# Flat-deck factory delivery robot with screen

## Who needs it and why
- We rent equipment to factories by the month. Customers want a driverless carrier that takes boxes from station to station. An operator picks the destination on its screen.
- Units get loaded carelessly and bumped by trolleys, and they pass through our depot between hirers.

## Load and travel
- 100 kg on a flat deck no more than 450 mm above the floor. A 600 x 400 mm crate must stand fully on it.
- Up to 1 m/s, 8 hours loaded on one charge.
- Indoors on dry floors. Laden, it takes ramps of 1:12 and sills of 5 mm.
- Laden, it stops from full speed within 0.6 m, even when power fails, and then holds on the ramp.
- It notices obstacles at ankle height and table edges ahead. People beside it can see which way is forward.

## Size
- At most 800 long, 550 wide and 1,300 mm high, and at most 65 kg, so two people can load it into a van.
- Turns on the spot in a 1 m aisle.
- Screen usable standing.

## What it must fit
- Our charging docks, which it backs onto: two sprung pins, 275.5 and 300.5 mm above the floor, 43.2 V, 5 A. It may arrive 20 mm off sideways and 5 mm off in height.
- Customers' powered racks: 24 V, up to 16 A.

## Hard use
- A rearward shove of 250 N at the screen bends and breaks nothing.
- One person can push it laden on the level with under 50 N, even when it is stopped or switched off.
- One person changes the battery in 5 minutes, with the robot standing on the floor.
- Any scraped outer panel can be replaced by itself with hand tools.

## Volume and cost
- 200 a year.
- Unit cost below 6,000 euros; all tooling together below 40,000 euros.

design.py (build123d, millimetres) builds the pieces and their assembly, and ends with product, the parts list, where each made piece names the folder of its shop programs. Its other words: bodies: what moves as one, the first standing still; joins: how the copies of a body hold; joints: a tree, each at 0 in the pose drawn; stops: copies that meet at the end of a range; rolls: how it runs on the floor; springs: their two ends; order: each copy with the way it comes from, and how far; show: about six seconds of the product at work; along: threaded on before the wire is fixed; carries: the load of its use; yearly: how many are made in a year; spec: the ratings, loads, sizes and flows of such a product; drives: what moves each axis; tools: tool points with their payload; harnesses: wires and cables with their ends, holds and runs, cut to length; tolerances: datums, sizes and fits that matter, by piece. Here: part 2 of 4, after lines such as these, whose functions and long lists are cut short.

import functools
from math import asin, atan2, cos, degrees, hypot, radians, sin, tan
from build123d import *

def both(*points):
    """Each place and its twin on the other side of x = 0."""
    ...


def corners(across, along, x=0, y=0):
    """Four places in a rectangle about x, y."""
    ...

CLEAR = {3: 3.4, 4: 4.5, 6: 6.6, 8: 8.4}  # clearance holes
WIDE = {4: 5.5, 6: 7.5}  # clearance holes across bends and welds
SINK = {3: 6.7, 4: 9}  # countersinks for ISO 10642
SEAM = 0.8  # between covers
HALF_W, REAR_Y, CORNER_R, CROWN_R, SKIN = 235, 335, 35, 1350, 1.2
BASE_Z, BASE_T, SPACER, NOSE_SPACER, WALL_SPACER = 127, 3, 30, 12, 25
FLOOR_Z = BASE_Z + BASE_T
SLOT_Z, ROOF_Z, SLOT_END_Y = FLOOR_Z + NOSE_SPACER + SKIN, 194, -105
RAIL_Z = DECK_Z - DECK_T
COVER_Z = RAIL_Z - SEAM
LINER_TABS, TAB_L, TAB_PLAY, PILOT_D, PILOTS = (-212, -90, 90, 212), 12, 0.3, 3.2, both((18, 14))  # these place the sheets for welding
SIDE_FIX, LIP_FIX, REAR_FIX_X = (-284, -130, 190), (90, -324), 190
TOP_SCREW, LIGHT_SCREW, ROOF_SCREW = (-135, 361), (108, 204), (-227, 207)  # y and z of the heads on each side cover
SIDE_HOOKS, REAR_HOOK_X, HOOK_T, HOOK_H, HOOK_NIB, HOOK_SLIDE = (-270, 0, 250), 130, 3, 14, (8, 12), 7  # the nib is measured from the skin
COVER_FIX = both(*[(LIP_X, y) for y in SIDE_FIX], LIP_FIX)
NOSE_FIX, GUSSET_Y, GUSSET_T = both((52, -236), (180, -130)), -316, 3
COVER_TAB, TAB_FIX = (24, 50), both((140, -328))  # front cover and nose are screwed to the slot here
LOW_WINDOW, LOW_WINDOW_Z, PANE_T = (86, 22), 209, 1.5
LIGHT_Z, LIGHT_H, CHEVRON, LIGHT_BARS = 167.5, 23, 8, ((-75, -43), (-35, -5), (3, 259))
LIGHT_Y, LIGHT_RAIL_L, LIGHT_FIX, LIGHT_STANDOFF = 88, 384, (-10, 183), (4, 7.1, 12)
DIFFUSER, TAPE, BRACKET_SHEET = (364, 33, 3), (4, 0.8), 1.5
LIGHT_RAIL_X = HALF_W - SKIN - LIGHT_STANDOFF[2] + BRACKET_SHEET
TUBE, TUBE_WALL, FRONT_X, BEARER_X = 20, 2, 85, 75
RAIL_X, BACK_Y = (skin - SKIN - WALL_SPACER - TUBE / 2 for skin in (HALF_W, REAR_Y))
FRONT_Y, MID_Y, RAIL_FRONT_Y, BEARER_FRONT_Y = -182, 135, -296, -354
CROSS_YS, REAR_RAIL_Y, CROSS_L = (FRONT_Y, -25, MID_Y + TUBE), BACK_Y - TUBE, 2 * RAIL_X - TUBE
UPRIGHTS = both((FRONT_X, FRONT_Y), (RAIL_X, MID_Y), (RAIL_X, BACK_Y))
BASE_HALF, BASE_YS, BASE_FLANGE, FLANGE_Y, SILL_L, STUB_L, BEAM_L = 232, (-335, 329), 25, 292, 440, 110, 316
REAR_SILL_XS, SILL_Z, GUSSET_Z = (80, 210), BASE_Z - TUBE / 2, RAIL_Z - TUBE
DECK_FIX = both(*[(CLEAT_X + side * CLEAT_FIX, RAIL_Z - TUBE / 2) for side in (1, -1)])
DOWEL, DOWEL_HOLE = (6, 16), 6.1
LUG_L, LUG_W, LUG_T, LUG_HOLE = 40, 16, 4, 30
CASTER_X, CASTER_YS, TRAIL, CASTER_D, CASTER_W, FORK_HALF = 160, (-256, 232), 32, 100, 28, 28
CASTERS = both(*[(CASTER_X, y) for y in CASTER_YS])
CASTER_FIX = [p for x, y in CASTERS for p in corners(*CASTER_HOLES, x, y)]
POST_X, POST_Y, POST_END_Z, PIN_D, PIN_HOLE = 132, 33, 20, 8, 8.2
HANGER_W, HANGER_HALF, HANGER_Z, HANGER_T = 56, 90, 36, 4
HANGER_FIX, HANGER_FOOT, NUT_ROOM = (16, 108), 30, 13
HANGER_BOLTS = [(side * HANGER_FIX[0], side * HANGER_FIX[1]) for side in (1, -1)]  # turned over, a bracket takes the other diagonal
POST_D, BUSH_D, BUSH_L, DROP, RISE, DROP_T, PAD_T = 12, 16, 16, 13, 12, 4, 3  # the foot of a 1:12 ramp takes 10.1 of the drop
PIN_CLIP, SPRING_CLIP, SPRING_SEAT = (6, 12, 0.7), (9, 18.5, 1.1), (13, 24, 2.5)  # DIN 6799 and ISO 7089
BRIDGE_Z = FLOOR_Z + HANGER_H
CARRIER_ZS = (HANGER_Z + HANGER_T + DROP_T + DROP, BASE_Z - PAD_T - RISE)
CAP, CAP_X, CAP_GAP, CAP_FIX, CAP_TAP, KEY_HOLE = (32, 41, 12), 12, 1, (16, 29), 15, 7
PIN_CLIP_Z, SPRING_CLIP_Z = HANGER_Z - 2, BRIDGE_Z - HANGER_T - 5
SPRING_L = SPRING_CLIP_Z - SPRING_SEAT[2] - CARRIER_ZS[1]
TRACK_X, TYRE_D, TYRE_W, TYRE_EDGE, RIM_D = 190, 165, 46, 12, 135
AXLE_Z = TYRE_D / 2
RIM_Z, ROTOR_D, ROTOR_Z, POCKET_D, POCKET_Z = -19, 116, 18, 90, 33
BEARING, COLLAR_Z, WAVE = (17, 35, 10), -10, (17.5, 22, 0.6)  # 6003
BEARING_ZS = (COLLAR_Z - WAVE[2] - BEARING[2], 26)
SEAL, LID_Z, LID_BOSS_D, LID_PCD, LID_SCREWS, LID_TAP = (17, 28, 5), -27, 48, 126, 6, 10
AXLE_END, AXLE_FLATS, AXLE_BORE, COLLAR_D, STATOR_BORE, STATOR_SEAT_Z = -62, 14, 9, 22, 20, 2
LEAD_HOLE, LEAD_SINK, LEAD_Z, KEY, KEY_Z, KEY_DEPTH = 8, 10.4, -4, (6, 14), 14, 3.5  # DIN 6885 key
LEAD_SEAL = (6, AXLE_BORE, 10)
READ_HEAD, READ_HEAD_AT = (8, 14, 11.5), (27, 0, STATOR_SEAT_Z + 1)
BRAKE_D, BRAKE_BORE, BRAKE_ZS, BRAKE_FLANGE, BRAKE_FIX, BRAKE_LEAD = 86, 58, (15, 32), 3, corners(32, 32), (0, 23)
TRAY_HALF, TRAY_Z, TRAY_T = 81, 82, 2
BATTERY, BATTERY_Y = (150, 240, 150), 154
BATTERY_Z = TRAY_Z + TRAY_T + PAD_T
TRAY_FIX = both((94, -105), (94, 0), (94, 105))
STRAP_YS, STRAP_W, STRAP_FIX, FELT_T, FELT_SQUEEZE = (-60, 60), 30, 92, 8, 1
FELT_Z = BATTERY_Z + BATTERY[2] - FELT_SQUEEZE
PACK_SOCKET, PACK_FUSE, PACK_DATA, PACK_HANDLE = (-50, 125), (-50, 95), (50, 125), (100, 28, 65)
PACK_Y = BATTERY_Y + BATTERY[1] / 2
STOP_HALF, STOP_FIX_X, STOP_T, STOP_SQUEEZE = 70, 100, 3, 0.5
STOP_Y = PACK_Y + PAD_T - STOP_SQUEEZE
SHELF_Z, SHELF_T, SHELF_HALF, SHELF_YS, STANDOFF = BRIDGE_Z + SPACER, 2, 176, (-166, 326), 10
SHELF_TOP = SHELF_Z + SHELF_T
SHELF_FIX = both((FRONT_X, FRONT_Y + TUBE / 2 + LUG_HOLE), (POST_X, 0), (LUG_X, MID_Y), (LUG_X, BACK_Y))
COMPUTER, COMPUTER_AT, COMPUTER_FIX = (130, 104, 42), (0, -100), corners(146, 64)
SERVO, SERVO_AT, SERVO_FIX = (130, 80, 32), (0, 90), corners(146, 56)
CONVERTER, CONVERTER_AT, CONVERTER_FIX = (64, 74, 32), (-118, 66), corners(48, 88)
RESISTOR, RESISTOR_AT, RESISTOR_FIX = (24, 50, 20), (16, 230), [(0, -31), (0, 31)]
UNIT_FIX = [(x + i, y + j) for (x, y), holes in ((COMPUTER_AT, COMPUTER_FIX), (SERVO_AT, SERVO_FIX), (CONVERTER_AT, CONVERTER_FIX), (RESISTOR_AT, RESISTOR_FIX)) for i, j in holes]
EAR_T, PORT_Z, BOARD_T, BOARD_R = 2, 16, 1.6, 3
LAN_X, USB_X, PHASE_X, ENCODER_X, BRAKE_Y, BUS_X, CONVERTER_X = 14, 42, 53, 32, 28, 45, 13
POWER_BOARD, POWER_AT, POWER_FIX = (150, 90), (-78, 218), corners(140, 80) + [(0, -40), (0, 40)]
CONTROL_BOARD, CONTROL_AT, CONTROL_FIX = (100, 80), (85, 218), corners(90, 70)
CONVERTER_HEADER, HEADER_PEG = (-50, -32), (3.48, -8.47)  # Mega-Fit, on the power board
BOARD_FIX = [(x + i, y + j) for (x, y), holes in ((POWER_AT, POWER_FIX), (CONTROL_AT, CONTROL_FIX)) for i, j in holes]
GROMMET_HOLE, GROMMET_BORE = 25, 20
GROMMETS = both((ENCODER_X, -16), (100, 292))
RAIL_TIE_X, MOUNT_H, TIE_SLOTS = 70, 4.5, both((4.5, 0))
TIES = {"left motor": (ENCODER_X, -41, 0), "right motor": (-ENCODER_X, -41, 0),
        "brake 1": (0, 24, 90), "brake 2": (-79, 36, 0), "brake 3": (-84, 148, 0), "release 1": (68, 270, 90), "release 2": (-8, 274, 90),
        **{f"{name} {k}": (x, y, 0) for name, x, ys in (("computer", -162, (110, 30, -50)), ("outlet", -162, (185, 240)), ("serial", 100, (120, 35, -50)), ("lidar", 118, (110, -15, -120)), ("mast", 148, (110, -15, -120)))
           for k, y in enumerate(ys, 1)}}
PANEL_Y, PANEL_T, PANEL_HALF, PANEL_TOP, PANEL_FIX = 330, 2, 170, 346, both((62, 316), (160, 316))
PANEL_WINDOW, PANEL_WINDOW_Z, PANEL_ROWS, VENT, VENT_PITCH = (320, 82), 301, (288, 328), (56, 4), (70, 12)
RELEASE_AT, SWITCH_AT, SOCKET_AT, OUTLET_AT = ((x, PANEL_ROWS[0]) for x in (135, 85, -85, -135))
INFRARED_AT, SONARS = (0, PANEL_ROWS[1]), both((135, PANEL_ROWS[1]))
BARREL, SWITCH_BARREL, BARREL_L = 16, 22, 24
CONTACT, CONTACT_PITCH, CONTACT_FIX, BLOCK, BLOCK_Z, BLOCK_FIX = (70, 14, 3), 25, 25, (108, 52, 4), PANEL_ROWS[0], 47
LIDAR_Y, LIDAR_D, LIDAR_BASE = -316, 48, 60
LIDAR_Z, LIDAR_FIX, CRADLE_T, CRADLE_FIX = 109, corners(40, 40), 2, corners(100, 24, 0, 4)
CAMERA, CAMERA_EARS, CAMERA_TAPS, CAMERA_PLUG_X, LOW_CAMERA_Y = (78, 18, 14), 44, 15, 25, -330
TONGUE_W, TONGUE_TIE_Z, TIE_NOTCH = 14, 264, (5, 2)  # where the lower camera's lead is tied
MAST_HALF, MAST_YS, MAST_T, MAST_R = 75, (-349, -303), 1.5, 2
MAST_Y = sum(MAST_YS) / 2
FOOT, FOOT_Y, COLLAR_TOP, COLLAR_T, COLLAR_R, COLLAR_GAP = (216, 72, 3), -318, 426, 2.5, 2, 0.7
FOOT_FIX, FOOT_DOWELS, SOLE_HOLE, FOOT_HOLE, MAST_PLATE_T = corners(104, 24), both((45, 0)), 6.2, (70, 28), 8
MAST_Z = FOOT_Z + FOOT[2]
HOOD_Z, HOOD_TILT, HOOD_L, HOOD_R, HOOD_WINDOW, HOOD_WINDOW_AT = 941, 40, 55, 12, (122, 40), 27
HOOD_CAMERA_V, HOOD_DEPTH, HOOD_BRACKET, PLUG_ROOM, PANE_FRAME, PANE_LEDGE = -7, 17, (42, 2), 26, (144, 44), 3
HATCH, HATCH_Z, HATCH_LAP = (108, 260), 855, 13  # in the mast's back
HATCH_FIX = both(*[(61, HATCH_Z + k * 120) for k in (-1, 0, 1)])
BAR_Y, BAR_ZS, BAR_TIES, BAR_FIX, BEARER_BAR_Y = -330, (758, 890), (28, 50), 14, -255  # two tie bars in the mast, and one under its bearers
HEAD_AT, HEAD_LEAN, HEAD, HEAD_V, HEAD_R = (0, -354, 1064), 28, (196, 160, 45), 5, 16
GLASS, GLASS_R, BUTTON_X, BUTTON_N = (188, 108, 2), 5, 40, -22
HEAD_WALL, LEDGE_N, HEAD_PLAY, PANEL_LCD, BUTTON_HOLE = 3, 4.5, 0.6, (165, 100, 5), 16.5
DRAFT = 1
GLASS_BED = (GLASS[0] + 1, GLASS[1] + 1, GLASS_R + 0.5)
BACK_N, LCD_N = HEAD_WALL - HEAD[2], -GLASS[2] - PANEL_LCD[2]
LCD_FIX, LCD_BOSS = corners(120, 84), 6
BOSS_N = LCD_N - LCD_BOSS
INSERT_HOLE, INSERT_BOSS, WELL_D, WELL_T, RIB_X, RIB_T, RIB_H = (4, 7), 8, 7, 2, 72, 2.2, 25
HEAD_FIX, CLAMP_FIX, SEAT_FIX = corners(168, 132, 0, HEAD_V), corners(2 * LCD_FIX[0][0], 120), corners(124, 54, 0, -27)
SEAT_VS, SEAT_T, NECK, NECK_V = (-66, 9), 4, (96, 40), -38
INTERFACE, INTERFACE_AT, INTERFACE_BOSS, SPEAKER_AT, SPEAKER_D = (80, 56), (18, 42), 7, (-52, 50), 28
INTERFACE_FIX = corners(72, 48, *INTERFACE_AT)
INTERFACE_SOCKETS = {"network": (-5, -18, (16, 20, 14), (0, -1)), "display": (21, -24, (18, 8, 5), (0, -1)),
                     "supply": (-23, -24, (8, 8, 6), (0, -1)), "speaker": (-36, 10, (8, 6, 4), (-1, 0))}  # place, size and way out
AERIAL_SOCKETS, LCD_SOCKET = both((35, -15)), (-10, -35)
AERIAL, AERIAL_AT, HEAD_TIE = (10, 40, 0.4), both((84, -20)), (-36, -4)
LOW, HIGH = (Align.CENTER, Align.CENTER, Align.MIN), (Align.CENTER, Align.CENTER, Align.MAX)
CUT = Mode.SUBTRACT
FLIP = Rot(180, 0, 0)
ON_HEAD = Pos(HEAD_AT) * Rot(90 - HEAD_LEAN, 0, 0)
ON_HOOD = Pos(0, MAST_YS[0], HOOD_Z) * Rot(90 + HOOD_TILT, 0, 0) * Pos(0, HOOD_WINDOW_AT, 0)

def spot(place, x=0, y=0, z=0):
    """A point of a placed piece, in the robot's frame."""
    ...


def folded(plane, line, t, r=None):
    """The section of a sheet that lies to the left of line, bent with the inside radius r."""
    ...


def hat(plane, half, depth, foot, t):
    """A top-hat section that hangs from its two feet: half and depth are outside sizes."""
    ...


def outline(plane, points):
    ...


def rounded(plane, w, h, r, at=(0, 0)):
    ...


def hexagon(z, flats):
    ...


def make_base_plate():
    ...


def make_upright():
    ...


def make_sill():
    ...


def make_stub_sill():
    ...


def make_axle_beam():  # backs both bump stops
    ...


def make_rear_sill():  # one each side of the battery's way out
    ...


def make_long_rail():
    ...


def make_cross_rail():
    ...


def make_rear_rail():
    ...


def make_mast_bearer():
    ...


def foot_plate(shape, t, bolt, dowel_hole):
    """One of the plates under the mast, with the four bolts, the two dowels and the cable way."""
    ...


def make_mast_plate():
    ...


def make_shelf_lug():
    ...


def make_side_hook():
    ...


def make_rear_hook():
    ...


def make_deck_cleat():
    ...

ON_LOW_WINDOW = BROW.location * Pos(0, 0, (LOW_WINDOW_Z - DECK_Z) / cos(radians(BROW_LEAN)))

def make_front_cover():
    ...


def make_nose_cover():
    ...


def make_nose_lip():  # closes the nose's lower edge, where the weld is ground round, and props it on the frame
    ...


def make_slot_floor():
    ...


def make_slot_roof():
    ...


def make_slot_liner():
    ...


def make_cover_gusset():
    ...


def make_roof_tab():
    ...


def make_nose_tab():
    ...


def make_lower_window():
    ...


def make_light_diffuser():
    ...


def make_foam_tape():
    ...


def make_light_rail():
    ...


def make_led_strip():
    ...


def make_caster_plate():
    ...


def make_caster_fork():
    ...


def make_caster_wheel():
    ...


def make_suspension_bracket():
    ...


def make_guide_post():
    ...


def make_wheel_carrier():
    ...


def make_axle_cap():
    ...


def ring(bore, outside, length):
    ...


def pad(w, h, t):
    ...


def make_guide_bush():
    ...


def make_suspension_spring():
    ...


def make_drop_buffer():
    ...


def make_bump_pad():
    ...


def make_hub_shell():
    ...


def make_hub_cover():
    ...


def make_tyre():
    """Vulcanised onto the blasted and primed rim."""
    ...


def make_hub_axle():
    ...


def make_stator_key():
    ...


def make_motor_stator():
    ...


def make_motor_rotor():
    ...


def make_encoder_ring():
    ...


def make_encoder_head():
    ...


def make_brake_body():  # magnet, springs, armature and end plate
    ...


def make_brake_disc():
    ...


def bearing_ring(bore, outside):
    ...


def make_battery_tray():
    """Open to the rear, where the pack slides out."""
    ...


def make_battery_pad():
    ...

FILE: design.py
def make_battery_strap():
    with BuildPart() as p:
        high = FELT_Z + FELT_T + BRACKET_SHEET - FLOOR_Z
        extrude(hat(Plane.XZ, BATTERY[0] / 2 + 1 + BRACKET_SHEET, high, 23, BRACKET_SHEET), STRAP_W / 2, both=True)
        with Locations(both((STRAP_FIX, 0))):
            Hole(WIDE[4] / 2)
    return p.part


def make_strap_pad():  # soft felt, 40 N as squeezed
    return pad(80, STRAP_W - 2, FELT_T)


def make_battery_stop():  # it also ties the rear sills together
    with BuildPart() as p:
        extrude(hat(Plane.XZ, STOP_HALF, BACK_Y + TUBE / 2 + STOP_T - STOP_Y, STOP_FIX_X + 10 - STOP_HALF, STOP_T), TUBE / 2 - 1, both=True)
        with Locations(both((STOP_FIX_X, 0))):
            Hole(WIDE[4] / 2)
    return p.part


def make_stop_pad():
    return pad(60, TUBE - 6, PAD_T)


def make_battery():
    with BuildPart() as p:
        Box(*BATTERY, align=LOW)
        fillet(p.edges().filter_by(Axis.Z), 6)
        chamfer(p.edges().group_by(Axis.Z)[-1], 2)
        with Locations((PACK_SOCKET[0], BATTERY[1] / 2, PACK_SOCKET[1])):
            Box(21.4, 20, 10.4, mode=CUT)
            with Locations(both((5.5, -1))):  # XT90 contacts
                Cylinder(2.25, 10, align=LOW, rotation=(90, 0, 0))
        with Locations((PACK_DATA[0], BATTERY[1] / 2, PACK_DATA[1])):
            Box(7.3, 12, 7.3, mode=CUT)  # Micro-Fit 2 x 2
        wide, out, high = PACK_HANDLE
        extrude(folded(Plane((0, BATTERY[1] / 2, high)), [(wide / 2, 0), (wide / 2, out), (-wide / 2, out), (-wide / 2, 0)], 5), 6, both=True)
        with Locations((PACK_FUSE[0], BATTERY[1] / 2, PACK_FUSE[1])):
            Box(19, 24, 4.95, mode=CUT)  # sprung fuse holder
    return p.part


def make_main_fuse():
    with BuildPart() as p:
        Box(19, 19, 5)
    return p.part


# ---------------------------------------------------------------- electronics

def make_equipment_shelf():
    with BuildPart() as p:
        extrude(folded(Plane.XZ.offset(-SHELF_YS[0]), [(-SHELF_HALF, 14), (-SHELF_HALF, 0), (SHELF_HALF, 0), (SHELF_HALF, 14)], SHELF_T), SHELF_YS[1] - SHELF_YS[0], dir=(0, 1, 0))
        with BuildSketch():
            for places, d in ((SHELF_FIX, WIDE[4]), (UNIT_FIX + PANEL_FIX, CLINCH[4][0]), (BOARD_FIX, 4.2), (GROMMETS, GROMMET_HOLE)):
                with Locations(places):
                    Circle(d / 2)
            with Locations([Location((x, y), turn) for x, y, turn in TIES.values()]), Locations(TIE_SLOTS):  # tie bridges
                SlotOverall(8, 3, rotation=90)
        extrude(amount=SHELF_T, mode=CUT)
    return p.part


def finned_case(size, holes):
    """A bought unit in a finned case, on a flange with its fixing holes."""
    w, d, h = size
    with BuildPart() as p:
        extrude(rounded(Plane.XY, w, d, 3), h)
        extrude(rounded(Plane.XY, max(w, 2 * holes[0][0] + 12), max(d, 12 - 2 * holes[0][1]), 3), EAR_T)
        with Locations((0, 0, h)), GridLocations(8, 1, w // 8 - 1, 1):
            Box(5, d, 6, align=HIGH, mode=CUT)
        with Locations(holes):
            Hole(CLEAR[4] / 2)
    return p.part


def make_computer():
    with BuildPart() as p:
        add(finned_case(COMPUTER, COMPUTER_FIX))
        with Locations((0, -COMPUTER[1] / 2, PORT_Z)):
            with Locations(both((LAN_X, 0))):
                Box(12, 26, 7, mode=CUT)
            with Locations(both((USB_X, 0))):
                Box(13, 24, 6, mode=CUT)
        with Locations((0, 0, PORT_Z)), Locations(both((COMPUTER[0] / 2, 0))):
            Box(16, 13, 5, mode=CUT)
    return p.part


def make_servo_drive():
    with BuildPart() as p:
        add(finned_case(SERVO, SERVO_FIX))
        with Locations((0, 0, PORT_Z)):
            with Locations(both((PHASE_X, -SERVO[1] / 2)) + [(BUS_X, SERVO[1] / 2)]):
                Box(14, 12, 6, mode=CUT)
            with Locations(both((ENCODER_X, -SERVO[1] / 2))):
                Box(20.5, 12, 6, mode=CUT)
            with Locations((-SERVO[0] / 2, BRAKE_Y)):  # Micro-Fit 2 x 2
                Box(12, 7.5, 7.5, mode=CUT)
            for x, pitch, pin in ((-BUS_X, 7.2, 3.5), (RESISTOR_AT[0], 5.08, 1)):  # XT60 and terminal header
                with Locations((x, SERVO[1] / 2)):
                    Box(16, 16, 9, mode=CUT)
                    with GridLocations(pitch, 1, 2, 1):
                        Cylinder(pin / 2, 8, align=LOW, rotation=(90, 0, 0))
    return p.part


def make_converter():
    with BuildPart() as p:
        add(finned_case(CONVERTER, CONVERTER_FIX))
        with Locations((CONVERTER_X, CONVERTER[1] / 2, PORT_Z)):  # inlet: Mega-Fit, 2 circuits at 5.7 pitch, plus on pin 1; no XT60 goes in
            Box(7.4, 22, 13.4, mode=CUT)
            with Locations(Plane.XZ.offset(3)), GridLocations(1, 5.7, 1, 2):
                Box(1.4, 1.4, 8, align=LOW)
        with Locations((-CONVERTER_X, CONVERTER[1] / 2, PORT_Z)):  # outlet: XT60
            Box(16, 16, 9, mode=CUT)
            with GridLocations(7.2, 1, 2, 1):
                Cylinder(3.5 / 2, 8, align=LOW, rotation=(90, 0, 0))
    return p.part


def board(size, holes):
    with BuildPart() as p:
        extrude(rounded(Plane.XY, *size, BOARD_R), BOARD_T)
        with Locations(holes):
            Hole(3.2 / 2)
    return p.part


def make_power_board():
    with BuildPart() as p:
        add(board(POWER_BOARD, POWER_FIX))
        with Locations(CONVERTER_HEADER), Locations(HEADER_PEG):
            Hole(1.8 / 2)
    return p.part


def make_control_board():
    return board(CONTROL_BOARD, CONTROL_FIX)


def make_grommet():
    bore, neck, rim = GROMMET_BORE / 2, GROMMET_HOLE / 2, GROMMET_HOLE / 2 + 1.5
    with BuildPart() as p:
        revolve(outline(Plane.XZ, [(bore, -2), (rim, -2), (rim, 0), (neck, 0), (neck, SHELF_T), (rim, SHELF_T), (rim, SHELF_T + 2), (bore, SHELF_T + 2)]), Axis.Z)
    return p.part


def make_tie_mount():
    with BuildPart() as p:
        add(pad(19, 19, 1.5))
        Box(5, 10, MOUNT_H, align=LOW)
        with Locations((0, 0, 1.5)):
            Box(5, 5, 1.8, align=LOW, mode=CUT)
    return p.part


# ---------------------------------------------------------------- service panel

def make_service_panel():
    with BuildPart() as p:
        extrude(folded(Plane.YZ, [(PANEL_Y - 22, SHELF_TOP), (PANEL_Y, SHELF_TOP), (PANEL_Y, PANEL_TOP)], PANEL_T), PANEL_HALF, both=True)
        with BuildSketch(Plane.XZ.offset(-PANEL_Y)):
            with Locations(SOCKET_AT, INFRARED_AT, *SONARS):
                Circle((BARREL + 0.3) / 2)
            with Locations(SWITCH_AT, OUTLET_AT, RELEASE_AT):
                Circle((SWITCH_BARREL + 0.3) / 2)
            with Locations(both((VENT_PITCH[0], PANEL_ROWS[1]))), GridLocations(*VENT_PITCH, 1, 2):
                SlotOverall(*VENT)
            with Locations((0, BLOCK_Z)):
                RectangleRounded(CONTACT[0] + 9, BLOCK[1] - 5, 3)
            with Locations(both((BLOCK_FIX, BLOCK_Z))):
                Circle(CLEAR[4] / 2)
        extrude(amount=PANEL_T, mode=CUT)
        with Locations([(x, y, SHELF_TOP) for x, y in PANEL_FIX]):
            Hole(WIDE[4] / 2, 2 * PANEL_T)
    return p.part


def make_contact_block():
    with BuildPart() as p:
        extrude(rounded(Plane.XY.offset(-PANEL_T), *BLOCK[:2], 4), -BLOCK[2])
        extrude(rounded(Plane.XY.offset(-PANEL_T), CONTACT[0] + 8, BLOCK[1] - 6, 3), REAR_Y - PANEL_Y - CONTACT[2] + PANEL_T)
        with Locations(corners(2 * CONTACT_FIX, CONTACT_PITCH)):
            Hole(CLEAR[3] / 2)
        with Locations(both((BLOCK_FIX, 0))):
            Hole(CLEAR[4] / 2)
    return p.part


def make_dock_contact():
    with BuildPart() as p:
        extrude(rounded(Plane.XY, *CONTACT[:2], 5), -CONTACT[2])
        with Locations(both((CONTACT_FIX, 0))):
            CounterSinkHole(CLEAR[3] / 2, SINK[3] / 2, counter_sink_angle=90)
    return p.part


def panel_unit(barrel, bezel, high, face):
    """A threaded barrel behind a round bezel, with a sunk face."""
    with BuildPart() as p:
        Cylinder(bezel / 2, high, align=LOW)
        chamfer(p.edges().group_by(Axis.Z)[-1], 0.8)
        Cylinder(barrel / 2, BARREL_L, align=HIGH)
        with Locations((0, 0, high)):
            Hole(barrel / 2 - 2, face)
    return p.part


# ---------------------------------------------------------------- lidar and cameras

def make_lidar():
    with BuildPart() as p:
        Cylinder(LIDAR_D / 2, ROOF_Z - 1.5 - LIDAR_Z, align=LOW)
        fillet(p.edges().group_by(Axis.Z)[-1], 1)
        extrude(rounded(Plane.XY, LIDAR_BASE, LIDAR_BASE, 3), SLOT_Z + 0.3 - LIDAR_Z)
        with Locations(LIDAR_FIX):
            Hole(3 / 2, 6)
    return p.part


def make_lidar_cradle():
    with BuildPart() as p:
        extrude(hat(Plane.XZ, LIDAR_BASE / 2 + 6, BASE_Z - LIDAR_Z + CRADLE_T, 22, CRADLE_T), 26, both=True)
        with Locations(LIDAR_FIX):
            Hole(CLEAR[3] / 2)
        with Locations(CRADLE_FIX):
            Hole(WIDE[4] / 2)
    return p.part


def make_depth_camera():
    with BuildPart() as p:
        extrude(rounded(Plane.XY, *CAMERA[:2], 5), CAMERA[2])
        extrude(rounded(Plane.XY, 2 * CAMERA_EARS + 8, 10, 3), 3)
        with Locations(both((CAMERA_EARS, 0))):
            Hole(CLEAR[3] / 2)
        with Locations(both((CAMERA_TAPS, 0))):
            Hole(3 / 2, 6)
        with Locations((0, 0, CAMERA[2])), GridLocations(18, 1, 4, 1):  # lenses and projector
            Hole(4, 0.6)
    return p.part


def make_camera_bracket():
    """The camera's lead is tied to its tongue, just above the plug."""
    high, tie = (z - ROOF_Z - SKIN for z in (LOW_WINDOW_Z, TONGUE_TIE_Z))
    with BuildPart() as p:
        extrude(folded(Plane.YZ, [(0, high + 8), (0, 0), (24, 0)], BRACKET_SHEET), CAMERA_PLUG_X + TONGUE_W / 2, both=True)
        with BuildSketch(Plane.XZ) as tongue:
            with Locations((-CAMERA_PLUG_X, high)):
                Rectangle(TONGUE_W, tie + 7 - high, align=(Align.CENTER, Align.MIN))
            fillet(tongue.vertices().group_by(Axis.Y)[-1], 3)
            with Locations((-CAMERA_PLUG_X, tie)), Locations(both((TONGUE_W / 2, 0))):
                RectangleRounded(2 * TIE_NOTCH[1], TIE_NOTCH[0], 1, mode=CUT)
        extrude(amount=-BRACKET_SHEET)
        with Locations(Plane.XZ), Locations(both((CAMERA_TAPS, high))):
            Hole(CLEAR[3] / 2)
        with Locations(PILOTS):
            Hole(PILOT_D / 2)
    return p.part


def make_hood_bracket():
    """It takes the upper camera in and out through the hatch, and is screwed to the upper tie bar."""
    (wide, t), (y, z) = HOOD_BRACKET, spot(CAMERAS[1])[1:]
    knee = z - (BAR_Y - y) / tan(radians(HOOD_TILT))
    with BuildPart() as p:
        extrude(folded(Plane.YZ, [tuple(spot(CAMERAS[1], y=6)[1:]), (BAR_Y, knee), (BAR_Y, BAR_ZS[1] - LUG_W / 2)], t), wide / 2, both=True)
        extrude(rounded(Plane(CAMERAS[1]), PLUG_ROOM, 30, 4, (CAMERA_PLUG_X, -21)), 4 * t, both=True, mode=CUT)  # room for the fingers at the plug
        extrude(rounded(Plane.XZ.offset(-BAR_Y), PLUG_ROOM, 30, 4, (CAMERA_PLUG_X, knee - 9)), 4 * t, both=True, mode=CUT)
        with Locations(CAMERAS[1]), Locations(both((CAMERA_TAPS, 0))):
            Hole(CLEAR[3] / 2, 2 * t)
        with Locations(BAR_SCREWS):
            Hole(CLEAR[4] / 2, 2 * t)
    return p.part


def make_window_frame():  # a ledge all round, on which the pane is bonded
    with BuildPart() as p:
        with BuildSketch():
            RectangleRounded(*PANE_FRAME, 3)
            RectangleRounded(*(size - 2 * PANE_LEDGE for size in HOOD_WINDOW), 2, mode=CUT)
        extrude(amount=-MAST_T)
    return p.part


def make_hood_window():
    with BuildPart() as p:
        extrude(rounded(Plane.XY, HOOD_WINDOW[0] - 1, HOOD_WINDOW[1] - 1, 3.5), -PANE_T)
    return p.part


# ---------------------------------------------------------------- mast

def make_foot_flange():
    return foot_plate(rounded(Plane.XY, *FOOT[:2], 4, (0, FOOT_Y - MAST_Y)), FOOT[2], WIDE[6], CLEAR[6])


def make_foot_collar():
    """Round the mast's sides and back; its ends lie flush with the front."""
    x, y = MAST_HALF + COLLAR_GAP, MAST_YS[1] - MAST_Y
    with BuildPart() as p:
        extrude(folded(Plane.XY, [(-x, -y), (-x, y + COLLAR_R), (x, y + COLLAR_R), (x, -y)], COLLAR_T, COLLAR_R), COLLAR_TOP - MAST_Z, dir=(0, 0, 1))
    return p.part


def make_mast_sole():
    return foot_plate(rounded(Plane.XY, 2 * (MAST_HALF - MAST_T), MAST_YS[1] - MAST_YS[0] - 2 * MAST_T, 2), MAST_PLATE_T, 6, SOLE_HOLE)


HOOD_TIP = (MAST_YS[0] - HOOD_L * sin(radians(HOOD_TILT)), HOOD_Z + HOOD_L * cos(radians(HOOD_TILT)))
NAPE = spot(ON_HEAD, 0, HEAD_V - HEAD[1] / 2 - SEAM, -HEAD[2])[1:]
CHIN_Z = NAPE[1] + (NAPE[0] - HOOD_TIP[0]) * tan(radians(HEAD_LEAN))
SHOULDER_Y = MAST_YS[1] - 2 * MAST_T - 0.5
MAST_TOP = NAPE[1] + (SHOULDER_Y - NAPE[0]) / tan(radians(HEAD_LEAN))


def make_mast_channel():
    """Front and sides, which run on as the cheeks of the hood."""
    (front, rear), bend = MAST_YS, MAST_R + MAST_T
    relief, toe = front + bend + MAST_T, (front - MAST_T * tan(radians(HOOD_TILT)), HOOD_Z + MAST_T)  # the weld closes the bend's relief
    with BuildPart() as p:
        extrude(folded(Plane.XY.offset(MAST_Z), [(-MAST_HALF, rear), (-MAST_HALF, front), (MAST_HALF, front), (MAST_HALF, rear)], MAST_T, MAST_R), HOOD_Z - MAST_Z, dir=(0, 0, 1))
        with BuildSketch(Plane.YZ.offset(-MAST_HALF), Plane.YZ.offset(MAST_HALF - MAST_T)) as cheek:
            Polygon((relief, HOOD_Z), (rear, HOOD_Z), (rear, MAST_TOP), (SHOULDER_Y, MAST_TOP), tuple(NAPE), (HOOD_TIP[0], CHIN_Z), HOOD_TIP, toe, (relief, toe[1]), align=None)
            fillet(cheek.vertices().sort_by_distance(HOOD_TIP)[0], HOOD_R + MAST_T)
        extrude(amount=MAST_T)
    return p.part


def make_mast_hood():
    with BuildPart() as p:
        lip = CHIN_Z - MAST_T * tan(radians(HEAD_LEAN))
        extrude(folded(Plane.YZ, [(HOOD_TIP[0], lip), HOOD_TIP, (MAST_YS[0], HOOD_Z)], MAST_T, HOOD_R), MAST_HALF - MAST_T, both=True)
        extrude(rounded(Plane(ON_HOOD), *HOOD_WINDOW, 4), -MAST_T, mode=CUT)
    return p.part


def make_mast_back():
    with BuildPart() as p:
        with BuildSketch(Plane.XZ.offset(-MAST_YS[1])):
            with Locations((0, MAST_Z)):
                Rectangle(2 * (MAST_HALF - MAST_T), MAST_TOP - MAST_Z, align=(Align.CENTER, Align.MIN))
            with Locations((0, HATCH_Z)):
                RectangleRounded(*HATCH, 10, mode=CUT)
            with Locations(HATCH_FIX):
                Circle(CLINCH[3][0] / 2, mode=CUT)
        extrude(amount=MAST_T)
    return p.part


def make_hatch_cover():
    with BuildPart() as p:
        with BuildSketch(Plane.XZ.offset(-MAST_YS[1])):
            with Locations((0, HATCH_Z)):
                RectangleRounded(*(size + 2 * HATCH_LAP for size in HATCH), 8)
            with Locations(HATCH_FIX):
                Circle(3.8 / 2, mode=CUT)
        extrude(amount=-SKIN)
    return p.part


def make_tie_bar():
    with BuildPart() as p:
        with BuildSketch():
            Rectangle(2 * (MAST_HALF - MAST_T), LUG_W)
            with Locations((0, 0), *both(*[(x, 0) for x in BAR_TIES])), Locations(TIE_SLOTS):  # tie bridges
                SlotOverall(8, LUG_T, rotation=90, mode=CUT)
        extrude(amount=-LUG_T)
        with Locations(both((BAR_FIX, 0))):
            Hole(4 / 2)
    return p.part


def make_head_seat():
    with BuildPart() as p:
        extrude(rounded(Plane.XY, 2 * (MAST_HALF - MAST_T), SEAT_VS[1] - SEAT_VS[0], 2, (0, sum(SEAT_VS) / 2)), -SEAT_T)
        extrude(rounded(Plane.XY, NECK[0] + 2, NECK[1] + 2, 9, (0, NECK_V)), -SEAT_T, mode=CUT)
        with Locations(SEAT_FIX):
            Hole(4 / 2)
    return p.part


# ---------------------------------------------------------------- head

def head_form(inset=0):
    """The head as a solid, drafted from its open back."""
    w, h, deep = HEAD
    with BuildPart() as p:
        extrude(rounded(Plane.XY.offset(-deep), w - 2 * inset, h - 2 * inset, HEAD_R - inset, (0, HEAD_V)), deep - inset, taper=DRAFT)
        fillet(p.edges().group_by(Axis.Z)[-1], 1 if inset else 1.5)
    return p.part


def flare(high):
    return high * tan(radians(DRAFT))


def boss_roots(p, z):
    return p.edges().filter_by(GeomType.CIRCLE).filter_by(lambda e: e.is_closed and e.radius > INSERT_BOSS / 2 and abs(e.arc_center.Z - z) < 0.01)


BUTTONS = [Pos(x, HEAD_V + HEAD[1] / 2, -HEAD[2]) * Rot(DRAFT, 0, 0) * Pos(0, 0, HEAD[2] + BUTTON_N) * Rot(-90, 0, 0) for x in (-BUTTON_X, BUTTON_X)]


def housing_as_moulded():
    with BuildPart() as p:
        add(head_form())
        add(head_form(HEAD_WALL), mode=CUT)
        extrude(rounded(Plane.XY.offset(-HEAD_WALL), HEAD[0] - 2 * HEAD_WALL, GLASS[1] + 5, 1), HEAD_WALL - LEDGE_N)  # ledge under the glass
        extrude(rounded(Plane.XY, *GLASS_BED), -GLASS[2], mode=CUT)
        extrude(rounded(Plane.XY, PANEL_LCD[0] + 2, PANEL_LCD[1] + 2, 1), -LEDGE_N, mode=CUT)
        high = -BOSS_N - HEAD_WALL
        with Locations([(x, y, BOSS_N) for x, y in HEAD_FIX + CLAMP_FIX]):  # cored bosses for the inserts and under the ends of the screen clamps
            Cone(INSERT_BOSS / 2, INSERT_BOSS / 2 + flare(high), high, align=LOW)
            Cylinder(INSERT_HOLE[0] / 2, high - 1, align=LOW, mode=CUT)
        fillet(boss_roots(p, -HEAD_WALL), 0.8)
    return p.part


def make_head_housing():
    with BuildPart() as p:
        add(housing_as_moulded())
        with Locations(BUTTONS):
            Hole(BUTTON_HOLE / 2, HEAD_WALL + 1)
    return p.part


def make_head_back():
    inset, high = HEAD_WALL + HEAD_PLAY, BOSS_N - BACK_N
    with BuildPart() as p:
        extrude(rounded(Plane.XY.offset(-HEAD_WALL), HEAD[0] - 2 * inset, HEAD[1] - 2 * inset, HEAD_R - inset, (0, HEAD_V)), HEAD_WALL, taper=DRAFT)
        extrude(rounded(Plane.XY, *NECK, 8, (0, NECK_V)), -HEAD_WALL, taper=DRAFT, mode=CUT)
        with Locations(HEAD_FIX):  # screw wells
            Cone(WELL_D / 2 + WELL_T + flare(high), WELL_D / 2 + WELL_T, high, align=LOW)
        with Locations(SEAT_FIX):
            Hole(5 / 2)
        with Locations([(x, y, INTERFACE_BOSS) for x, y in INTERFACE_FIX]):
            Cone(INSERT_BOSS / 2 + flare(INTERFACE_BOSS), INSERT_BOSS / 2, INTERFACE_BOSS, align=HIGH)
            Hole(INSERT_HOLE[0] / 2, INSERT_HOLE[1])
        web, half, reach = RIB_X + RIB_T / 2, HEAD_FIX[-1][1] - HEAD_V - RIB_T / 2, HEAD_FIX[0][0] - WELL_D / 2
        for side in (1, -1):  # ribs take a push on the head from the wells to the seat
            extrude(folded(Plane((0, HEAD_V, 0), x_dir=(side, 0, 0)), [(reach, -half), (web, -half), (web, half), (reach, half)], RIB_T), RIB_H, taper=DRAFT / 2)
        floor = p.faces().filter_by(Plane.XY).filter_by_position(Axis.Z, -0.01, 0.01).sort_by(SortBy.AREA)[-1]
        fillet([edge for root in floor.inner_wires() if root.bounding_box().size.Y > half for edge in root.edges()] + boss_roots(p, 0), 0.8)
        with Locations(HEAD_FIX):
            add(well_core(), mode=CUT)
            Hole(3.8 / 2)
        with Locations(SPEAKER_AT):
            Cylinder(SPEAKER_D / 2 + 1.8, 2.5, align=LOW)
            Cylinder(SPEAKER_D / 2 + 0.2, 2.5, align=LOW, mode=CUT)
            with GridLocations(5, 5, 4, 4):
                Hole(2.5 / 2)
    return p.part


def well_core():
    deep = BOSS_N + HEAD[2] - WELL_T
    with BuildPart() as p, Locations((0, 0, -HEAD_WALL)):
        Cone(WELL_D / 2 + flare(deep), WELL_D / 2, deep, align=LOW)
    return p.part


def make_touchscreen():
    with BuildPart() as p:
        extrude(rounded(Plane.XY, *GLASS[:2], GLASS_R), -GLASS[2])
        with Locations((0, 0, -GLASS[2])):
            Box(*PANEL_LCD, align=HIGH)
        with Locations((*LCD_SOCKET, LCD_N)):  # socket
            Box(8, 18, 6, align=HIGH)
        with Locations([(x, y, LCD_N) for x, y in LCD_FIX]):  # tapped pillars
            Cylinder(3, LCD_BOSS, align=HIGH)
            Cylinder(3 / 2, LCD_BOSS, align=HIGH, mode=CUT)
    return p.part


def make_screen_clamp():
    with BuildPart() as p:
        extrude(rounded(Plane.XY, 12, 12 - 2 * CLAMP_FIX[0][1], 3), -BRACKET_SHEET)
        with Locations((0, LCD_FIX[0][1]), (0, -LCD_FIX[0][1])):
            Hole(3.8 / 2)
    return p.part

def make_interface_board():
    with BuildPart() as p:
        add(board(INTERFACE, [(x - INTERFACE_AT[0], y - INTERFACE_AT[1]) for x, y in INTERFACE_FIX]))
        for x, y, size, *_ in (*INTERFACE_SOCKETS.values(), *[(*at, (2.6, 2.6, 1)) for at in AERIAL_SOCKETS], (-8, 10, (20, 20, 2)), (15, 5, (12, 14, 1.2))):
            with Locations((x, y, BOARD_T)):
                Box(*size, align=LOW)
    return p.part


def make_speaker():
    with BuildPart() as p:
        Cylinder(SPEAKER_D / 2, 3, align=LOW)
        Cylinder(8, 7, align=LOW)
        Cylinder(SPEAKER_D / 2 - 2, 1, align=LOW, mode=CUT)
    return p.part


def make_stop_button():
    with BuildPart() as p:
        with Locations((0, 0, 9)):
            Cylinder(15, 13, align=LOW)
        fillet(p.edges().group_by(Axis.Z)[-1], 7)
        Cylinder(10.5, 9, align=LOW)
        Cylinder(BARREL / 2, BARREL_L, align=HIGH)
    return p.part


def make_service_button():
    with BuildPart() as p:
        Cylinder(12.5, 11, align=LOW)
        fillet(p.edges().group_by(Axis.Z)[-1], 3)
        Cylinder(BARREL / 2, BARREL_L, align=HIGH)
    return p.part


# ---------------------------------------------------------------- standard parts
# Screws that have no lock nut or wave washer go in with medium thread lock, except at ABS, which it would craze.

WASHER_M3, WASHER_M4 = (3.2, 7, 0.5), (4.3, 9, 0.5)  # DIN 137
NUT_M3, RING_T = 2.4, 0.8  # a nut, and the ring terminal between two
CLINCH = {3: (4.2, 6.3, 1.5), 4: (5.4, 7.9, 2), 6: (8.7, 11, 4)}  # shank, body, height
RIVET_NUT, RIVET_SLEEVE = (6, 7, 10), 4  # M4: shank, head, length; its plain part


def cap_screw(length):  # ISO 4762 M6
    with BuildPart() as p:
        revolve(outline(Plane.XZ, [(0, -length), (2.4, -length), (3, 0.6 - length), (3, 0), (5, 0), (5, 5.4), (4.5, 6), (0, 6)]), Axis.Z)
        extrude(hexagon(6, 5), -3.3, mode=CUT)
    return p.part


def button_screw(d, length):  # ISO 7380
    head, high, key = {3: (5.7, 1.65, 2), 4: (7.6, 2.2, 2.5), 6: (10.5, 3.3, 4)}[d]
    with BuildPart() as p:
        revolve(outline(Plane.XZ, [(0, -length), (0.38 * d, -length), (d / 2, 0.12 * d - length), (d / 2, 0), (head / 2, 0), (head / 2, 0.15 * high),
                                   (0.45 * head, 0.4 * high), (0.24 * head, high), (0, high)]), Axis.Z)
        extrude(hexagon(high, key), -0.6 * high, mode=CUT)
    return p.part


def sunk_screw(d, length):  # ISO 10642
    with BuildPart() as p:
        revolve(outline(Plane.XZ, [(0, -length), (0.4 * d, -length), (d / 2, 0.1 * d - length), (d / 2, -0.62 * d), (1.12 * d, 0), (0, 0)]), Axis.Z)
        extrude(hexagon(0, (d + 1) / 2), -0.44 * d, mode=CUT)
    return p.part


def nut(d, flats, high, collar=0):  # ISO 4032, ISO 10511, panel nuts
    with BuildPart() as p:
        extrude(hexagon(0, flats), high)
        if collar:
            Cylinder(0.46 * flats, high + collar, align=LOW)
        Hole(d / 2)
    return p.part


def clinch_nut(d):
    shank, body, high = CLINCH[d]
    with BuildPart() as p:
        Cylinder(body / 2, high, align=LOW)
        Cylinder(shank / 2, 0.9, align=HIGH)
        Hole(d / 2)
    return p.part


def rivet_nut():
    shank, head, length = RIVET_NUT
    with BuildPart() as p:
        Cylinder(shank / 2, length, align=HIGH)
        Cone(shank / 2, head / 2, (head - shank) / 2, align=HIGH)
        CounterBoreHole(4 / 2, 4.8 / 2, RIVET_SLEEVE)
    return p.part


def heat_insert():  # M3 x 6
    with BuildPart() as p:
        Cylinder(4 / 2, 6, align=HIGH)
        Hole(3 / 2)
    return p.part


def dowel(d, length):  # ISO 2338
    with BuildPart() as p:
        Cylinder(d / 2, length, align=LOW)
        chamfer(p.edges().filter_by(GeomType.CIRCLE), 0.1 * d)
    return p.part


def e_clip(groove, outside, t):  # DIN 6799, open toward -x
    with BuildPart() as p:
        add(ring(groove, outside, t))
        Box(outside, 0.85 * groove, t, align=(Align.MAX, Align.CENTER, Align.MIN), mode=CUT)
    return p.part


def hex_spacer(length, stud=6):  # M4, male and female
    with BuildPart() as p:
        extrude(hexagon(0, 7), length)
        Cylinder(4 / 2, stud, align=HIGH)
        with Locations((0, 0, length)):
            Hole(4 / 2, 9)
    return p.part


# ---------------------------------------------------------------- places

def rearward(x, y, z):
    """A place whose z points rearward."""
    return Pos(x, y, z) * Rot(-90, 0, 0)


def sideways(x, y, z):
    """A place on the left and its twin on the right, whose z point outward."""
    return [Pos(side * x, y, z) * Rot(0, side * 90, 0) for side in (1, -1)]


def on_panel(x, z, out=0):
    return rearward(x, PANEL_Y + out, z)


def on_sills(x, out=0):
    return [rearward(side * x, BACK_Y + TUBE / 2 + out, SILL_Z) for side in (1, -1)]


RAIL_NUTS, CLEAT_NUTS = [TOP_SCREW[0] - RAIL_FRONT_Y], [CROSS_L / 2 + x for x, _ in DECK_FIX]  # along their tubes
SILL_NUTS = [x - REAR_SILL_XS[0] for x in (STOP_FIX_X, REAR_FIX_X)]
CLEAT_SCREWS = [rearward(x, REAR_RAIL_Y + TUBE / 2, z) for x, z in DECK_FIX]
WALL_SPACERS = sideways(RAIL_X + TUBE / 2, *TOP_SCREW) + on_sills(REAR_FIX_X)
RIVET_NUTS = WALL_SPACERS + on_sills(STOP_FIX_X) + CLEAT_SCREWS
LOWER_BOLTS = [(side * (POST_X + x), side * y) for side in (1, -1) for x, y in HANGER_BOLTS]
UPPER_BOLTS, MODULE_DOWELS = [(x, -y) for x, y in LOWER_BOLTS], corners(2 * POST_X, 2 * HANGER_FIX[1])
TRAY_SCREWS = [(x, BATTERY_Y + y) for x, y in TRAY_FIX]
STRAP_SCREWS = both(*[(STRAP_FIX, BATTERY_Y + y) for y in STRAP_YS])
LIGHT_SCREWS = corners(2 * (LIGHT_RAIL_X + LIGHT_FIX[0]), 2 * LIGHT_FIX[1], 0, LIGHT_Y)
CRADLE_SCREWS = [(x, LIDAR_Y + y) for x, y in CRADLE_FIX]
NUTS_ABOVE, NUTS_BELOW = COVER_FIX + TRAY_SCREWS + CRADLE_SCREWS, NOSE_FIX + STRAP_SCREWS + LIGHT_SCREWS  # in the base plate, on the side away from the screw
BLOCK_BACK = -PANEL_T - BLOCK[2]
RING_AT = BLOCK_BACK - WASHER_M3[2] - NUT_M3
SIDES = [Rot(0, 0, 0), Rot(0, 0, 180)]  # left, right
MODULES = [side * Pos(POST_X, 0, 0) for side in SIDES]
POSTS = [module * Pos(0, y, 0) for module in MODULES for y in (POST_Y, -POST_Y)]
HUBS = [side * Pos(TRACK_X, 0, AXLE_Z) * Rot(0, 90, 0) for side in SIDES]
SWIVELS = [Pos(x, y, 0) * Rot(0, 0, 180 if y < 0 else 0) for x, y in CASTERS]
LUGS = [Pos(x, y, SHELF_Z) * Rot(0, 0, 0 if y == FRONT_Y else 90 if x > 0 else -90) * Pos(0, TUBE / 2, 0) for x, y in UPRIGHTS]
LUGS += [Pos(x, y, GUSSET_Z) * Rot(0, 0, 180) for x, y in both((RAIL_X, GUSSET_Y + LUG_HOLE))]  # two more carry the front cover
LIGHTS = [Pos(0, LIGHT_Y, 0) * side * Pos(LIGHT_RAIL_X, 0, 0) for side in SIDES]
DIFFUSERS = [Pos(0, LIGHT_Y + CHEVRON, LIGHT_Z) * side * Pos(HALF_W - SKIN - TAPE[1], 0, 0) for side in SIDES]
CAMERAS = [Pos(0, LOW_CAMERA_Y, LOW_WINDOW_Z) * Rot(90, 0, 180), ON_HOOD * Pos(0, HOOD_CAMERA_V, -HOOD_DEPTH)]
TIE_BARS = [Pos(0, BEARER_BAR_Y, RAIL_Z - TUBE - LUG_T) * FLIP] + [rearward(0, BAR_Y, z) for z in BAR_ZS]
BAR_SCREWS = [TIE_BARS[2] * Pos(x, y, HOOD_BRACKET[1]) for x, y in both((BAR_FIX, 0))]
STOP_AT, SERVICE_AT = (ON_HEAD * place for place in BUTTONS)
ON_BACK = ON_HEAD * Pos(0, 0, BACK_N)
ON_INTERFACE = ON_BACK * Pos(*INTERFACE_AT, INTERFACE_BOSS)
TIE_MOUNTS = [Pos(x, y, RAIL_Z - TUBE) * FLIP * Rot(0, 0, 90) for x, y in both((RAIL_TIE_X, REAR_RAIL_Y))] + [ON_BACK * Pos(*HEAD_TIE, 0)]


if __name__ == "__main__":
    upright, sill, stub, long_rail, cross_rail, bearer, lug = make_upright(), make_sill(), make_stub_sill(), make_long_rail(), make_cross_rail(), make_mast_bearer(), make_shelf_lug()
    caster_plate, caster_fork, caster_wheel = make_caster_plate(), make_caster_fork(), make_caster_wheel()
    bracket, post, carrier, cap, bush = make_suspension_bracket(), make_guide_post(), make_wheel_carrier(), make_axle_cap(), make_guide_bush()
    spring, drop_buffer, bump_pad = make_suspension_spring(), make_drop_buffer(), make_bump_pad()
    shell, cover, tyre, axle, key, lead_seal = make_hub_shell(), make_hub_cover(), make_tyre(), make_hub_axle(), make_stator_key(), ring(*LEAD_SEAL)
    stator, rotor, encoder_ring, encoder_head = make_motor_stator(), make_motor_rotor(), make_encoder_ring(), make_encoder_head()
    brake_body, brake_disc, rear_sill, side_hook, rear_hook, cleat = make_brake_body(), make_brake_disc(), make_rear_sill(), make_side_hook(), make_rear_hook(), make_deck_cleat()
    inner_ring, outer_ring, seal, wave = bearing_ring(BEARING[0], 22.8), bearing_ring(23, BEARING[1]), ring(*SEAL), ring(*WAVE)
    strap, strap_pad, grommet, gusset, tie_mount = make_battery_strap(), make_strap_pad(), make_grommet(), make_cover_gusset(), make_tie_mount()
    light_rail, led_strip, diffuser, tape, camera = make_light_rail(), make_led_strip(), make_light_diffuser(), make_foam_tape(), make_depth_camera()
    contact, sonar, clamp, aerial = make_dock_contact(), panel_unit(BARREL, 20, 3, 0.5), make_screen_clamp(), pad(*AERIAL)
    m3x6, m3x8, m4x8, m4x12 = button_screw(3, 6), button_screw(3, 8), button_screw(4, 8), button_screw(4, 12)
    m6x12, m6x20, m6x25, sunk_m3 = cap_screw(12), cap_screw(20), cap_screw(25), sunk_screw(3, 20)
    nut_m3, lock_m4, lock_m8, panel_nut, switch_nut = nut(3, 5.5, NUT_M3), nut(4, 7, 3.2, 1.8), nut(8, 13, 6.8, 2.4), nut(BARREL, 19, 3), nut(SWITCH_BARREL, 26, 3)
    pin_clip, spring_clip, spring_seat, wall_spacer = e_clip(*PIN_CLIP), e_clip(*SPRING_CLIP), ring(*SPRING_SEAT), hex_spacer(WALL_SPACER, RIVET_NUT[2])
    clinch_m3, clinch_m4, clinch_m6, standoff, insert = clinch_nut(3), clinch_nut(4), clinch_nut(6), ring(3, 4.2, STANDOFF), heat_insert()
    rail_nut, light_standoff, contact_washer, tie_bar = rivet_nut(), ring(*LIGHT_STANDOFF), ring(*WASHER_M3), make_tie_bar()
    spacer, nose_spacer, pin, spring_washer = hex_spacer(SPACER), hex_spacer(NOSE_SPACER), dowel(*DOWEL), ring(*WASHER_M4)
    rail_z, along_x = RAIL_Z - TUBE / 2, Rot(0, 0, -90)
    roof_tab, nose_tab = make_roof_tab(), make_nose_tab()
    contact_fix = corners(2 * CONTACT_FIX, CONTACT_PITCH, 0, BLOCK_Z)
    assembly = Compound(children=[
        Location() * make_base_plate(),  # Base plate-1
        Pos(-SILL_L / 2, FRONT_Y, SILL_Z) * along_x * sill,  # Sill-1
        *[rearward(x, BACK_Y, SILL_Z) * along_x * rear_sill for x in (REAR_SILL_XS[0], -REAR_SILL_XS[1])],  # Rear sill
        *[Pos(x, MID_Y, SILL_Z) * along_x * stub for x in (SILL_L / 2 - STUB_L, -SILL_L / 2)],  # Stub sill
        Pos(-BEAM_L / 2, TUBE / 2, FLOOR_Z + TUBE / 2) * along_x * make_axle_beam(),  # Axle beam-1
        *[Pos(x, y, FLOOR_Z) * Rot(90, 0, 0) * upright for x, y in UPRIGHTS],  # Upright
        *[place * long_rail for place in sideways(RAIL_X, RAIL_FRONT_Y, rail_z)],  # Long rail
        *[Pos(TUBE / 2 - RAIL_X, y, rail_z) * along_x * cross_rail for y in CROSS_YS],  # Cross rail
        rearward(TUBE / 2 - RAIL_X, REAR_RAIL_Y, rail_z) * along_x * make_rear_rail(),  # Rear rail-1
        *[Pos(x, y, rail_z) * bearer for x, y in both((BEARER_X, BEARER_FRONT_Y))],  # Mast bearer
        Pos(0, MAST_Y, RAIL_Z) * make_mast_plate(),  # Mast plate-1
        *[Pos(0, y, COVER_Z - SKIN) * side * Pos(RAIL_X + TUBE / 2, 0) * side_hook for side in SIDES for y in SIDE_HOOKS],  # Side hook
        *[Pos(x, y, COVER_Z - SKIN) * Rot(0, 0, 90) * rear_hook for x, y in both((REAR_HOOK_X, REAR_RAIL_Y + TUBE / 2))],  # Rear hook
        *[place * lug for place in LUGS],  # Shelf lug
        *[Pos(x, y, FLOOR_Z) * clinch_m6 for x, y in CASTER_FIX],  # Caster nut
        *[Pos(x, y, FLOOR_Z) * clinch_m4 for x, y in NUTS_ABOVE],  # Base nut
        *[Pos(x, y, BASE_Z) * FLIP * clinch_m4 for x, y in NUTS_BELOW],  # Base nut
        *[Pos(x, y, FLOOR_Z) * clinch_m6 for x, y in LOWER_BOLTS],  # Bracket nut
        *[Pos(x, y, BASE_Z) * FLIP * clinch_m6 for x, y in UPPER_BOLTS],  # Bracket nut
        *[Pos(x, y, BASE_Z + (BASE_T - DOWEL[1]) / 2) * pin for x, y in MODULE_DOWELS],  # Bracket dowel
        *[Pos(x, MAST_Y + y, RAIL_Z) * pin for x, y in FOOT_DOWELS],  # Mast dowel
        *[place * rail_nut for place in RIVET_NUTS],  # Rivet nut
        *[place * caster_plate for place in SWIVELS],  # Caster plate
        *[place * caster_fork for place in SWIVELS],  # Caster fork
        *[place * Pos(0, TRAIL, CASTER_D / 2) * Rot(0, 90, 0) * caster_wheel for place in SWIVELS],  # Caster wheel
        *[Pos(x, y, BASE_Z - 3) * FLIP * m6x12 for x, y in CASTER_FIX],  # Caster screw
        *[module * Pos(0, 0, BASE_Z) * bracket for module in MODULES],  # Suspension bracket
        *[module * Pos(0, 0, FLOOR_Z) * FLIP * bracket for module in MODULES],  # Suspension bracket
        *[Pos(x, y, BASE_Z - HANGER_T) * FLIP * m6x12 for x, y in LOWER_BOLTS],  # Bracket bolt
        *[Pos(x, y, FLOOR_Z + HANGER_T) * m6x12 for x, y in UPPER_BOLTS],  # Bracket bolt
        *[place * Pos(0, 0, POST_END_Z) * post for place in POSTS],  # Guide post
        *[place * Pos(0, 0, BRIDGE_Z) * lock_m8 for place in POSTS],  # Post nut
        *[place * Pos(0, 0, HANGER_Z + HANGER_T) * drop_buffer for place in POSTS],  # Drop buffer
        *[place * Pos(0, 0, CARRIER_ZS[1]) * spring for place in POSTS],  # Suspension spring
        *[place * Pos(0, 0, CARRIER_ZS[1] + SPRING_L) * spring_seat for place in POSTS],  # Seat washer
        *[place * Pos(0, 0, SPRING_CLIP_Z) * spring_clip for place in POSTS],  # Upper clip
        *[place * Pos(0, 0, PIN_CLIP_Z) * pin_clip for place in POSTS],  # Lower clip
        *[module * Pos(0, 0, AXLE_Z) * carrier for module in MODULES],  # Wheel carrier
        *[place * Pos(0, 0, z) * bush for place in POSTS for z in (CARRIER_ZS[0], CARRIER_ZS[1] - BUSH_L)],  # Guide bush
        *[module * Pos(CAP_X, 0, CARRIER_ZS[1]) * bump_pad for module in MODULES],  # Bump pad
        *[module * Pos(CAP_X, 0, AXLE_Z - AXLE_FLATS / 2) * cap for module in MODULES],  # Axle cap
        *[module * Pos(x, y, AXLE_Z - AXLE_FLATS / 2 - CAP[2]) * FLIP * m6x25 for module in MODULES for x, y in corners(*CAP_FIX, CAP_X)],  # Cap screw
        *[hub * axle for hub in HUBS],  # Hub axle
        *[hub * Pos(0, 0, AXLE_END) * lead_seal for hub in HUBS],  # Lead seal
        *[hub * Pos(STATOR_BORE / 2 - KEY_DEPTH, 0, KEY_Z) * key for hub in HUBS],  # Stator key
        *[hub * stator for hub in HUBS],  # Motor stator
        *[hub * Pos(READ_HEAD_AT) * encoder_head for hub in HUBS],  # Encoder head
        *[hub * brake_body for hub in HUBS],  # Brake body
        *[hub * brake_disc for hub in HUBS],  # Brake disc
        *[hub * Pos(x, y, BRAKE_ZS[0] + BRAKE_FLANGE) * m4x12 for hub in HUBS for x, y in BRAKE_FIX],  # Brake screw
        *[hub * Pos(0, 0, z) * inner_ring for hub in HUBS for z in BEARING_ZS],  # Bearing inner ring
        *[hub * Pos(0, 0, z) * outer_ring for hub in HUBS for z in BEARING_ZS],  # Bearing outer ring
        *[hub * shell for hub in HUBS],  # Hub shell
        *[hub * rotor for hub in HUBS],  # Motor rotor
        *[hub * tyre for hub in HUBS],  # Tyre
        *[hub * cover for hub in HUBS],  # Hub cover
        *[hub * Pos(0, 0, RIM_Z + 2.5) * encoder_ring for hub in HUBS],  # Encoder ring
        *[hub * Pos(0, 0, COLLAR_Z - WAVE[2]) * wave for hub in HUBS],  # Wave washer
        *[hub * Pos(0, 0, LID_Z) * seal for hub in HUBS],  # Shaft seal
        *[hub * Rot(0, 0, 360 / LID_SCREWS * k) * Pos(LID_PCD / 2, 0, -TYRE_W / 2) * FLIP * m4x12 for hub in HUBS for k in range(LID_SCREWS)],  # Hub screw
        Pos(0, BATTERY_Y, BASE_Z) * make_battery_tray(),  # Battery tray-1
        *[Pos(x, y, BASE_Z - TRAY_T) * FLIP * m4x8 for x, y in TRAY_SCREWS],  # Tray screw
        Pos(0, BATTERY_Y, TRAY_Z + TRAY_T) * make_battery_pad(),  # Battery pad-1
        Pos(0, BATTERY_Y, BATTERY_Z) * make_battery(),  # Battery-1
        Pos(PACK_FUSE[0], PACK_Y - 2.5, BATTERY_Z + PACK_FUSE[1]) * make_main_fuse(),  # Main fuse-1
        *[Pos(0, BATTERY_Y + y, FLOOR_Z) * FLIP * strap for y in STRAP_YS],  # Battery strap
        *[Pos(0, BATTERY_Y + y, FELT_Z) * strap_pad for y in STRAP_YS],  # Strap pad
        *[Pos(x, y, FLOOR_Z + BRACKET_SHEET) * m4x8 for x, y in STRAP_SCREWS],  # Strap screw
        rearward(0, BACK_Y + TUBE / 2 + STOP_T, SILL_Z) * make_battery_stop(),  # Battery stop-1
        rearward(0, STOP_Y - PAD_T, SILL_Z) * make_stop_pad(),  # Stop pad-1
        *[place * m4x12 for place in on_sills(STOP_FIX_X, STOP_T)],  # Battery screw
        *[place * Pos(0, 0, FLOOR_Z) * light_rail for place in LIGHTS],  # Light rail
        *[place * light_standoff for place in sideways(LIGHT_RAIL_X - BRACKET_SHEET, *LIGHT_SCREW)],  # Rail standoff
        *[place * Pos(0, 0, LIGHT_Z) * led_strip for place in LIGHTS],  # LED strip
        *[Pos(x, y, FLOOR_Z + BRACKET_SHEET) * m4x8 for x, y in LIGHT_SCREWS],  # Rail screw
        Location() * make_front_cover(),  # Front cover-1
        Location() * make_nose_cover(),  # Nose cover-1
        Location() * make_nose_lip(),  # Nose lip-1
        Location() * make_slot_floor(),  # Slot floor-1
        Location() * make_slot_roof(),  # Slot roof-1
        *[place * FLIP * clinch_m4 for place in sideways(HALF_W - 2 * SKIN, *ROOF_SCREW)],  # Roof nut
        Location() * make_slot_liner(),  # Slot liner-1
        Location() * gusset,  # Cover gusset-1
        Pos(0, 0, 2 * GUSSET_Z + GUSSET_T) * Rot(0, 180, 0) * gusset,  # Cover gusset-2
        *[place * roof_tab for place in (Location(), Pos(0, 0, 2 * (ROOF_Z + SKIN) + GUSSET_T) * Rot(0, 180, 0))],  # Roof tab
        *[place * nose_tab for place in (Location(), Pos(0, 0, 2 * (SLOT_Z - SKIN) - GUSSET_T) * Rot(0, 180, 0))],  # Nose tab
        *[Pos(x, y, ROOF_Z + SKIN + GUSSET_T) * clinch_m4 for x, y in TAB_FIX],  # Tab nut
        *[Pos(x, y, SLOT_Z - SKIN - GUSSET_T) * FLIP * clinch_m4 for x, y in TAB_FIX],  # Tab nut
        *[Pos(x, y, ROOF_Z) * FLIP * m4x8 for x, y in TAB_FIX],  # Tab screw
        *[Pos(x, y, SLOT_Z) * m4x8 for x, y in TAB_FIX],  # Tab screw
        ON_LOW_WINDOW * make_lower_window(),  # Lower window-1
        Pos(0, LOW_CAMERA_Y, ROOF_Z + SKIN) * make_camera_bracket(),  # Camera bracket-1
        *[place * camera for place in CAMERAS],  # Depth camera
        *[CAMERAS[0] * Pos(x, y, -BRACKET_SHEET) * FLIP * m3x6 for x, y in both((CAMERA_TAPS, 0))],  # Camera screw
        *[CAMERAS[1] * Pos(x, y, -HOOD_BRACKET[1]) * FLIP * m3x6 for x, y in both((CAMERA_TAPS, 0))],  # Hood screw
        *[Pos(x, y, FLOOR_Z) * nose_spacer for x, y in NOSE_FIX],  # Nose spacer
        *[Pos(x, y, SLOT_Z) * m4x8 for x, y in NOSE_FIX],  # Nose screw
        Pos(0, LIDAR_Y, LIDAR_Z) * make_lidar(),  # Lidar-1
        Pos(0, LIDAR_Y, BASE_Z) * make_lidar_cradle(),  # Lidar cradle-1
        *[Pos(x, LIDAR_Y + y, LIDAR_Z - CRADLE_T) * FLIP * m3x6 for x, y in LIDAR_FIX],  # Lidar screw
        *[Pos(x, y, BASE_Z - CRADLE_T) * FLIP * m4x8 for x, y in CRADLE_SCREWS],  # Cradle screw
        *[module * Pos(0, 0, BRIDGE_Z) * spacer for module in MODULES],  # Shelf spacer
        Pos(0, 0, SHELF_Z) * make_equipment_shelf(),  # Equipment shelf-1
        *[Pos(x, y, SHELF_TOP) * m4x8 for x, y in SHELF_FIX],  # Shelf screw
        *[Pos(x, y, SHELF_Z) * FLIP * clinch_m4 for x, y in UNIT_FIX + PANEL_FIX],  # Shelf nut
        *[Pos(x, y, SHELF_Z) * standoff for x, y in BOARD_FIX],  # Standoff
        *[Pos(x, y, SHELF_Z) * grommet for x, y in GROMMETS],  # Grommet
        *[place * tie_mount for place in TIE_MOUNTS],  # Tie mount
        Pos(*COMPUTER_AT, SHELF_TOP) * make_computer(),  # Computer-1
        Pos(*SERVO_AT, SHELF_TOP) * make_servo_drive(),  # Servo drive-1
        Pos(*CONVERTER_AT, SHELF_TOP) * make_converter(),  # Converter-1
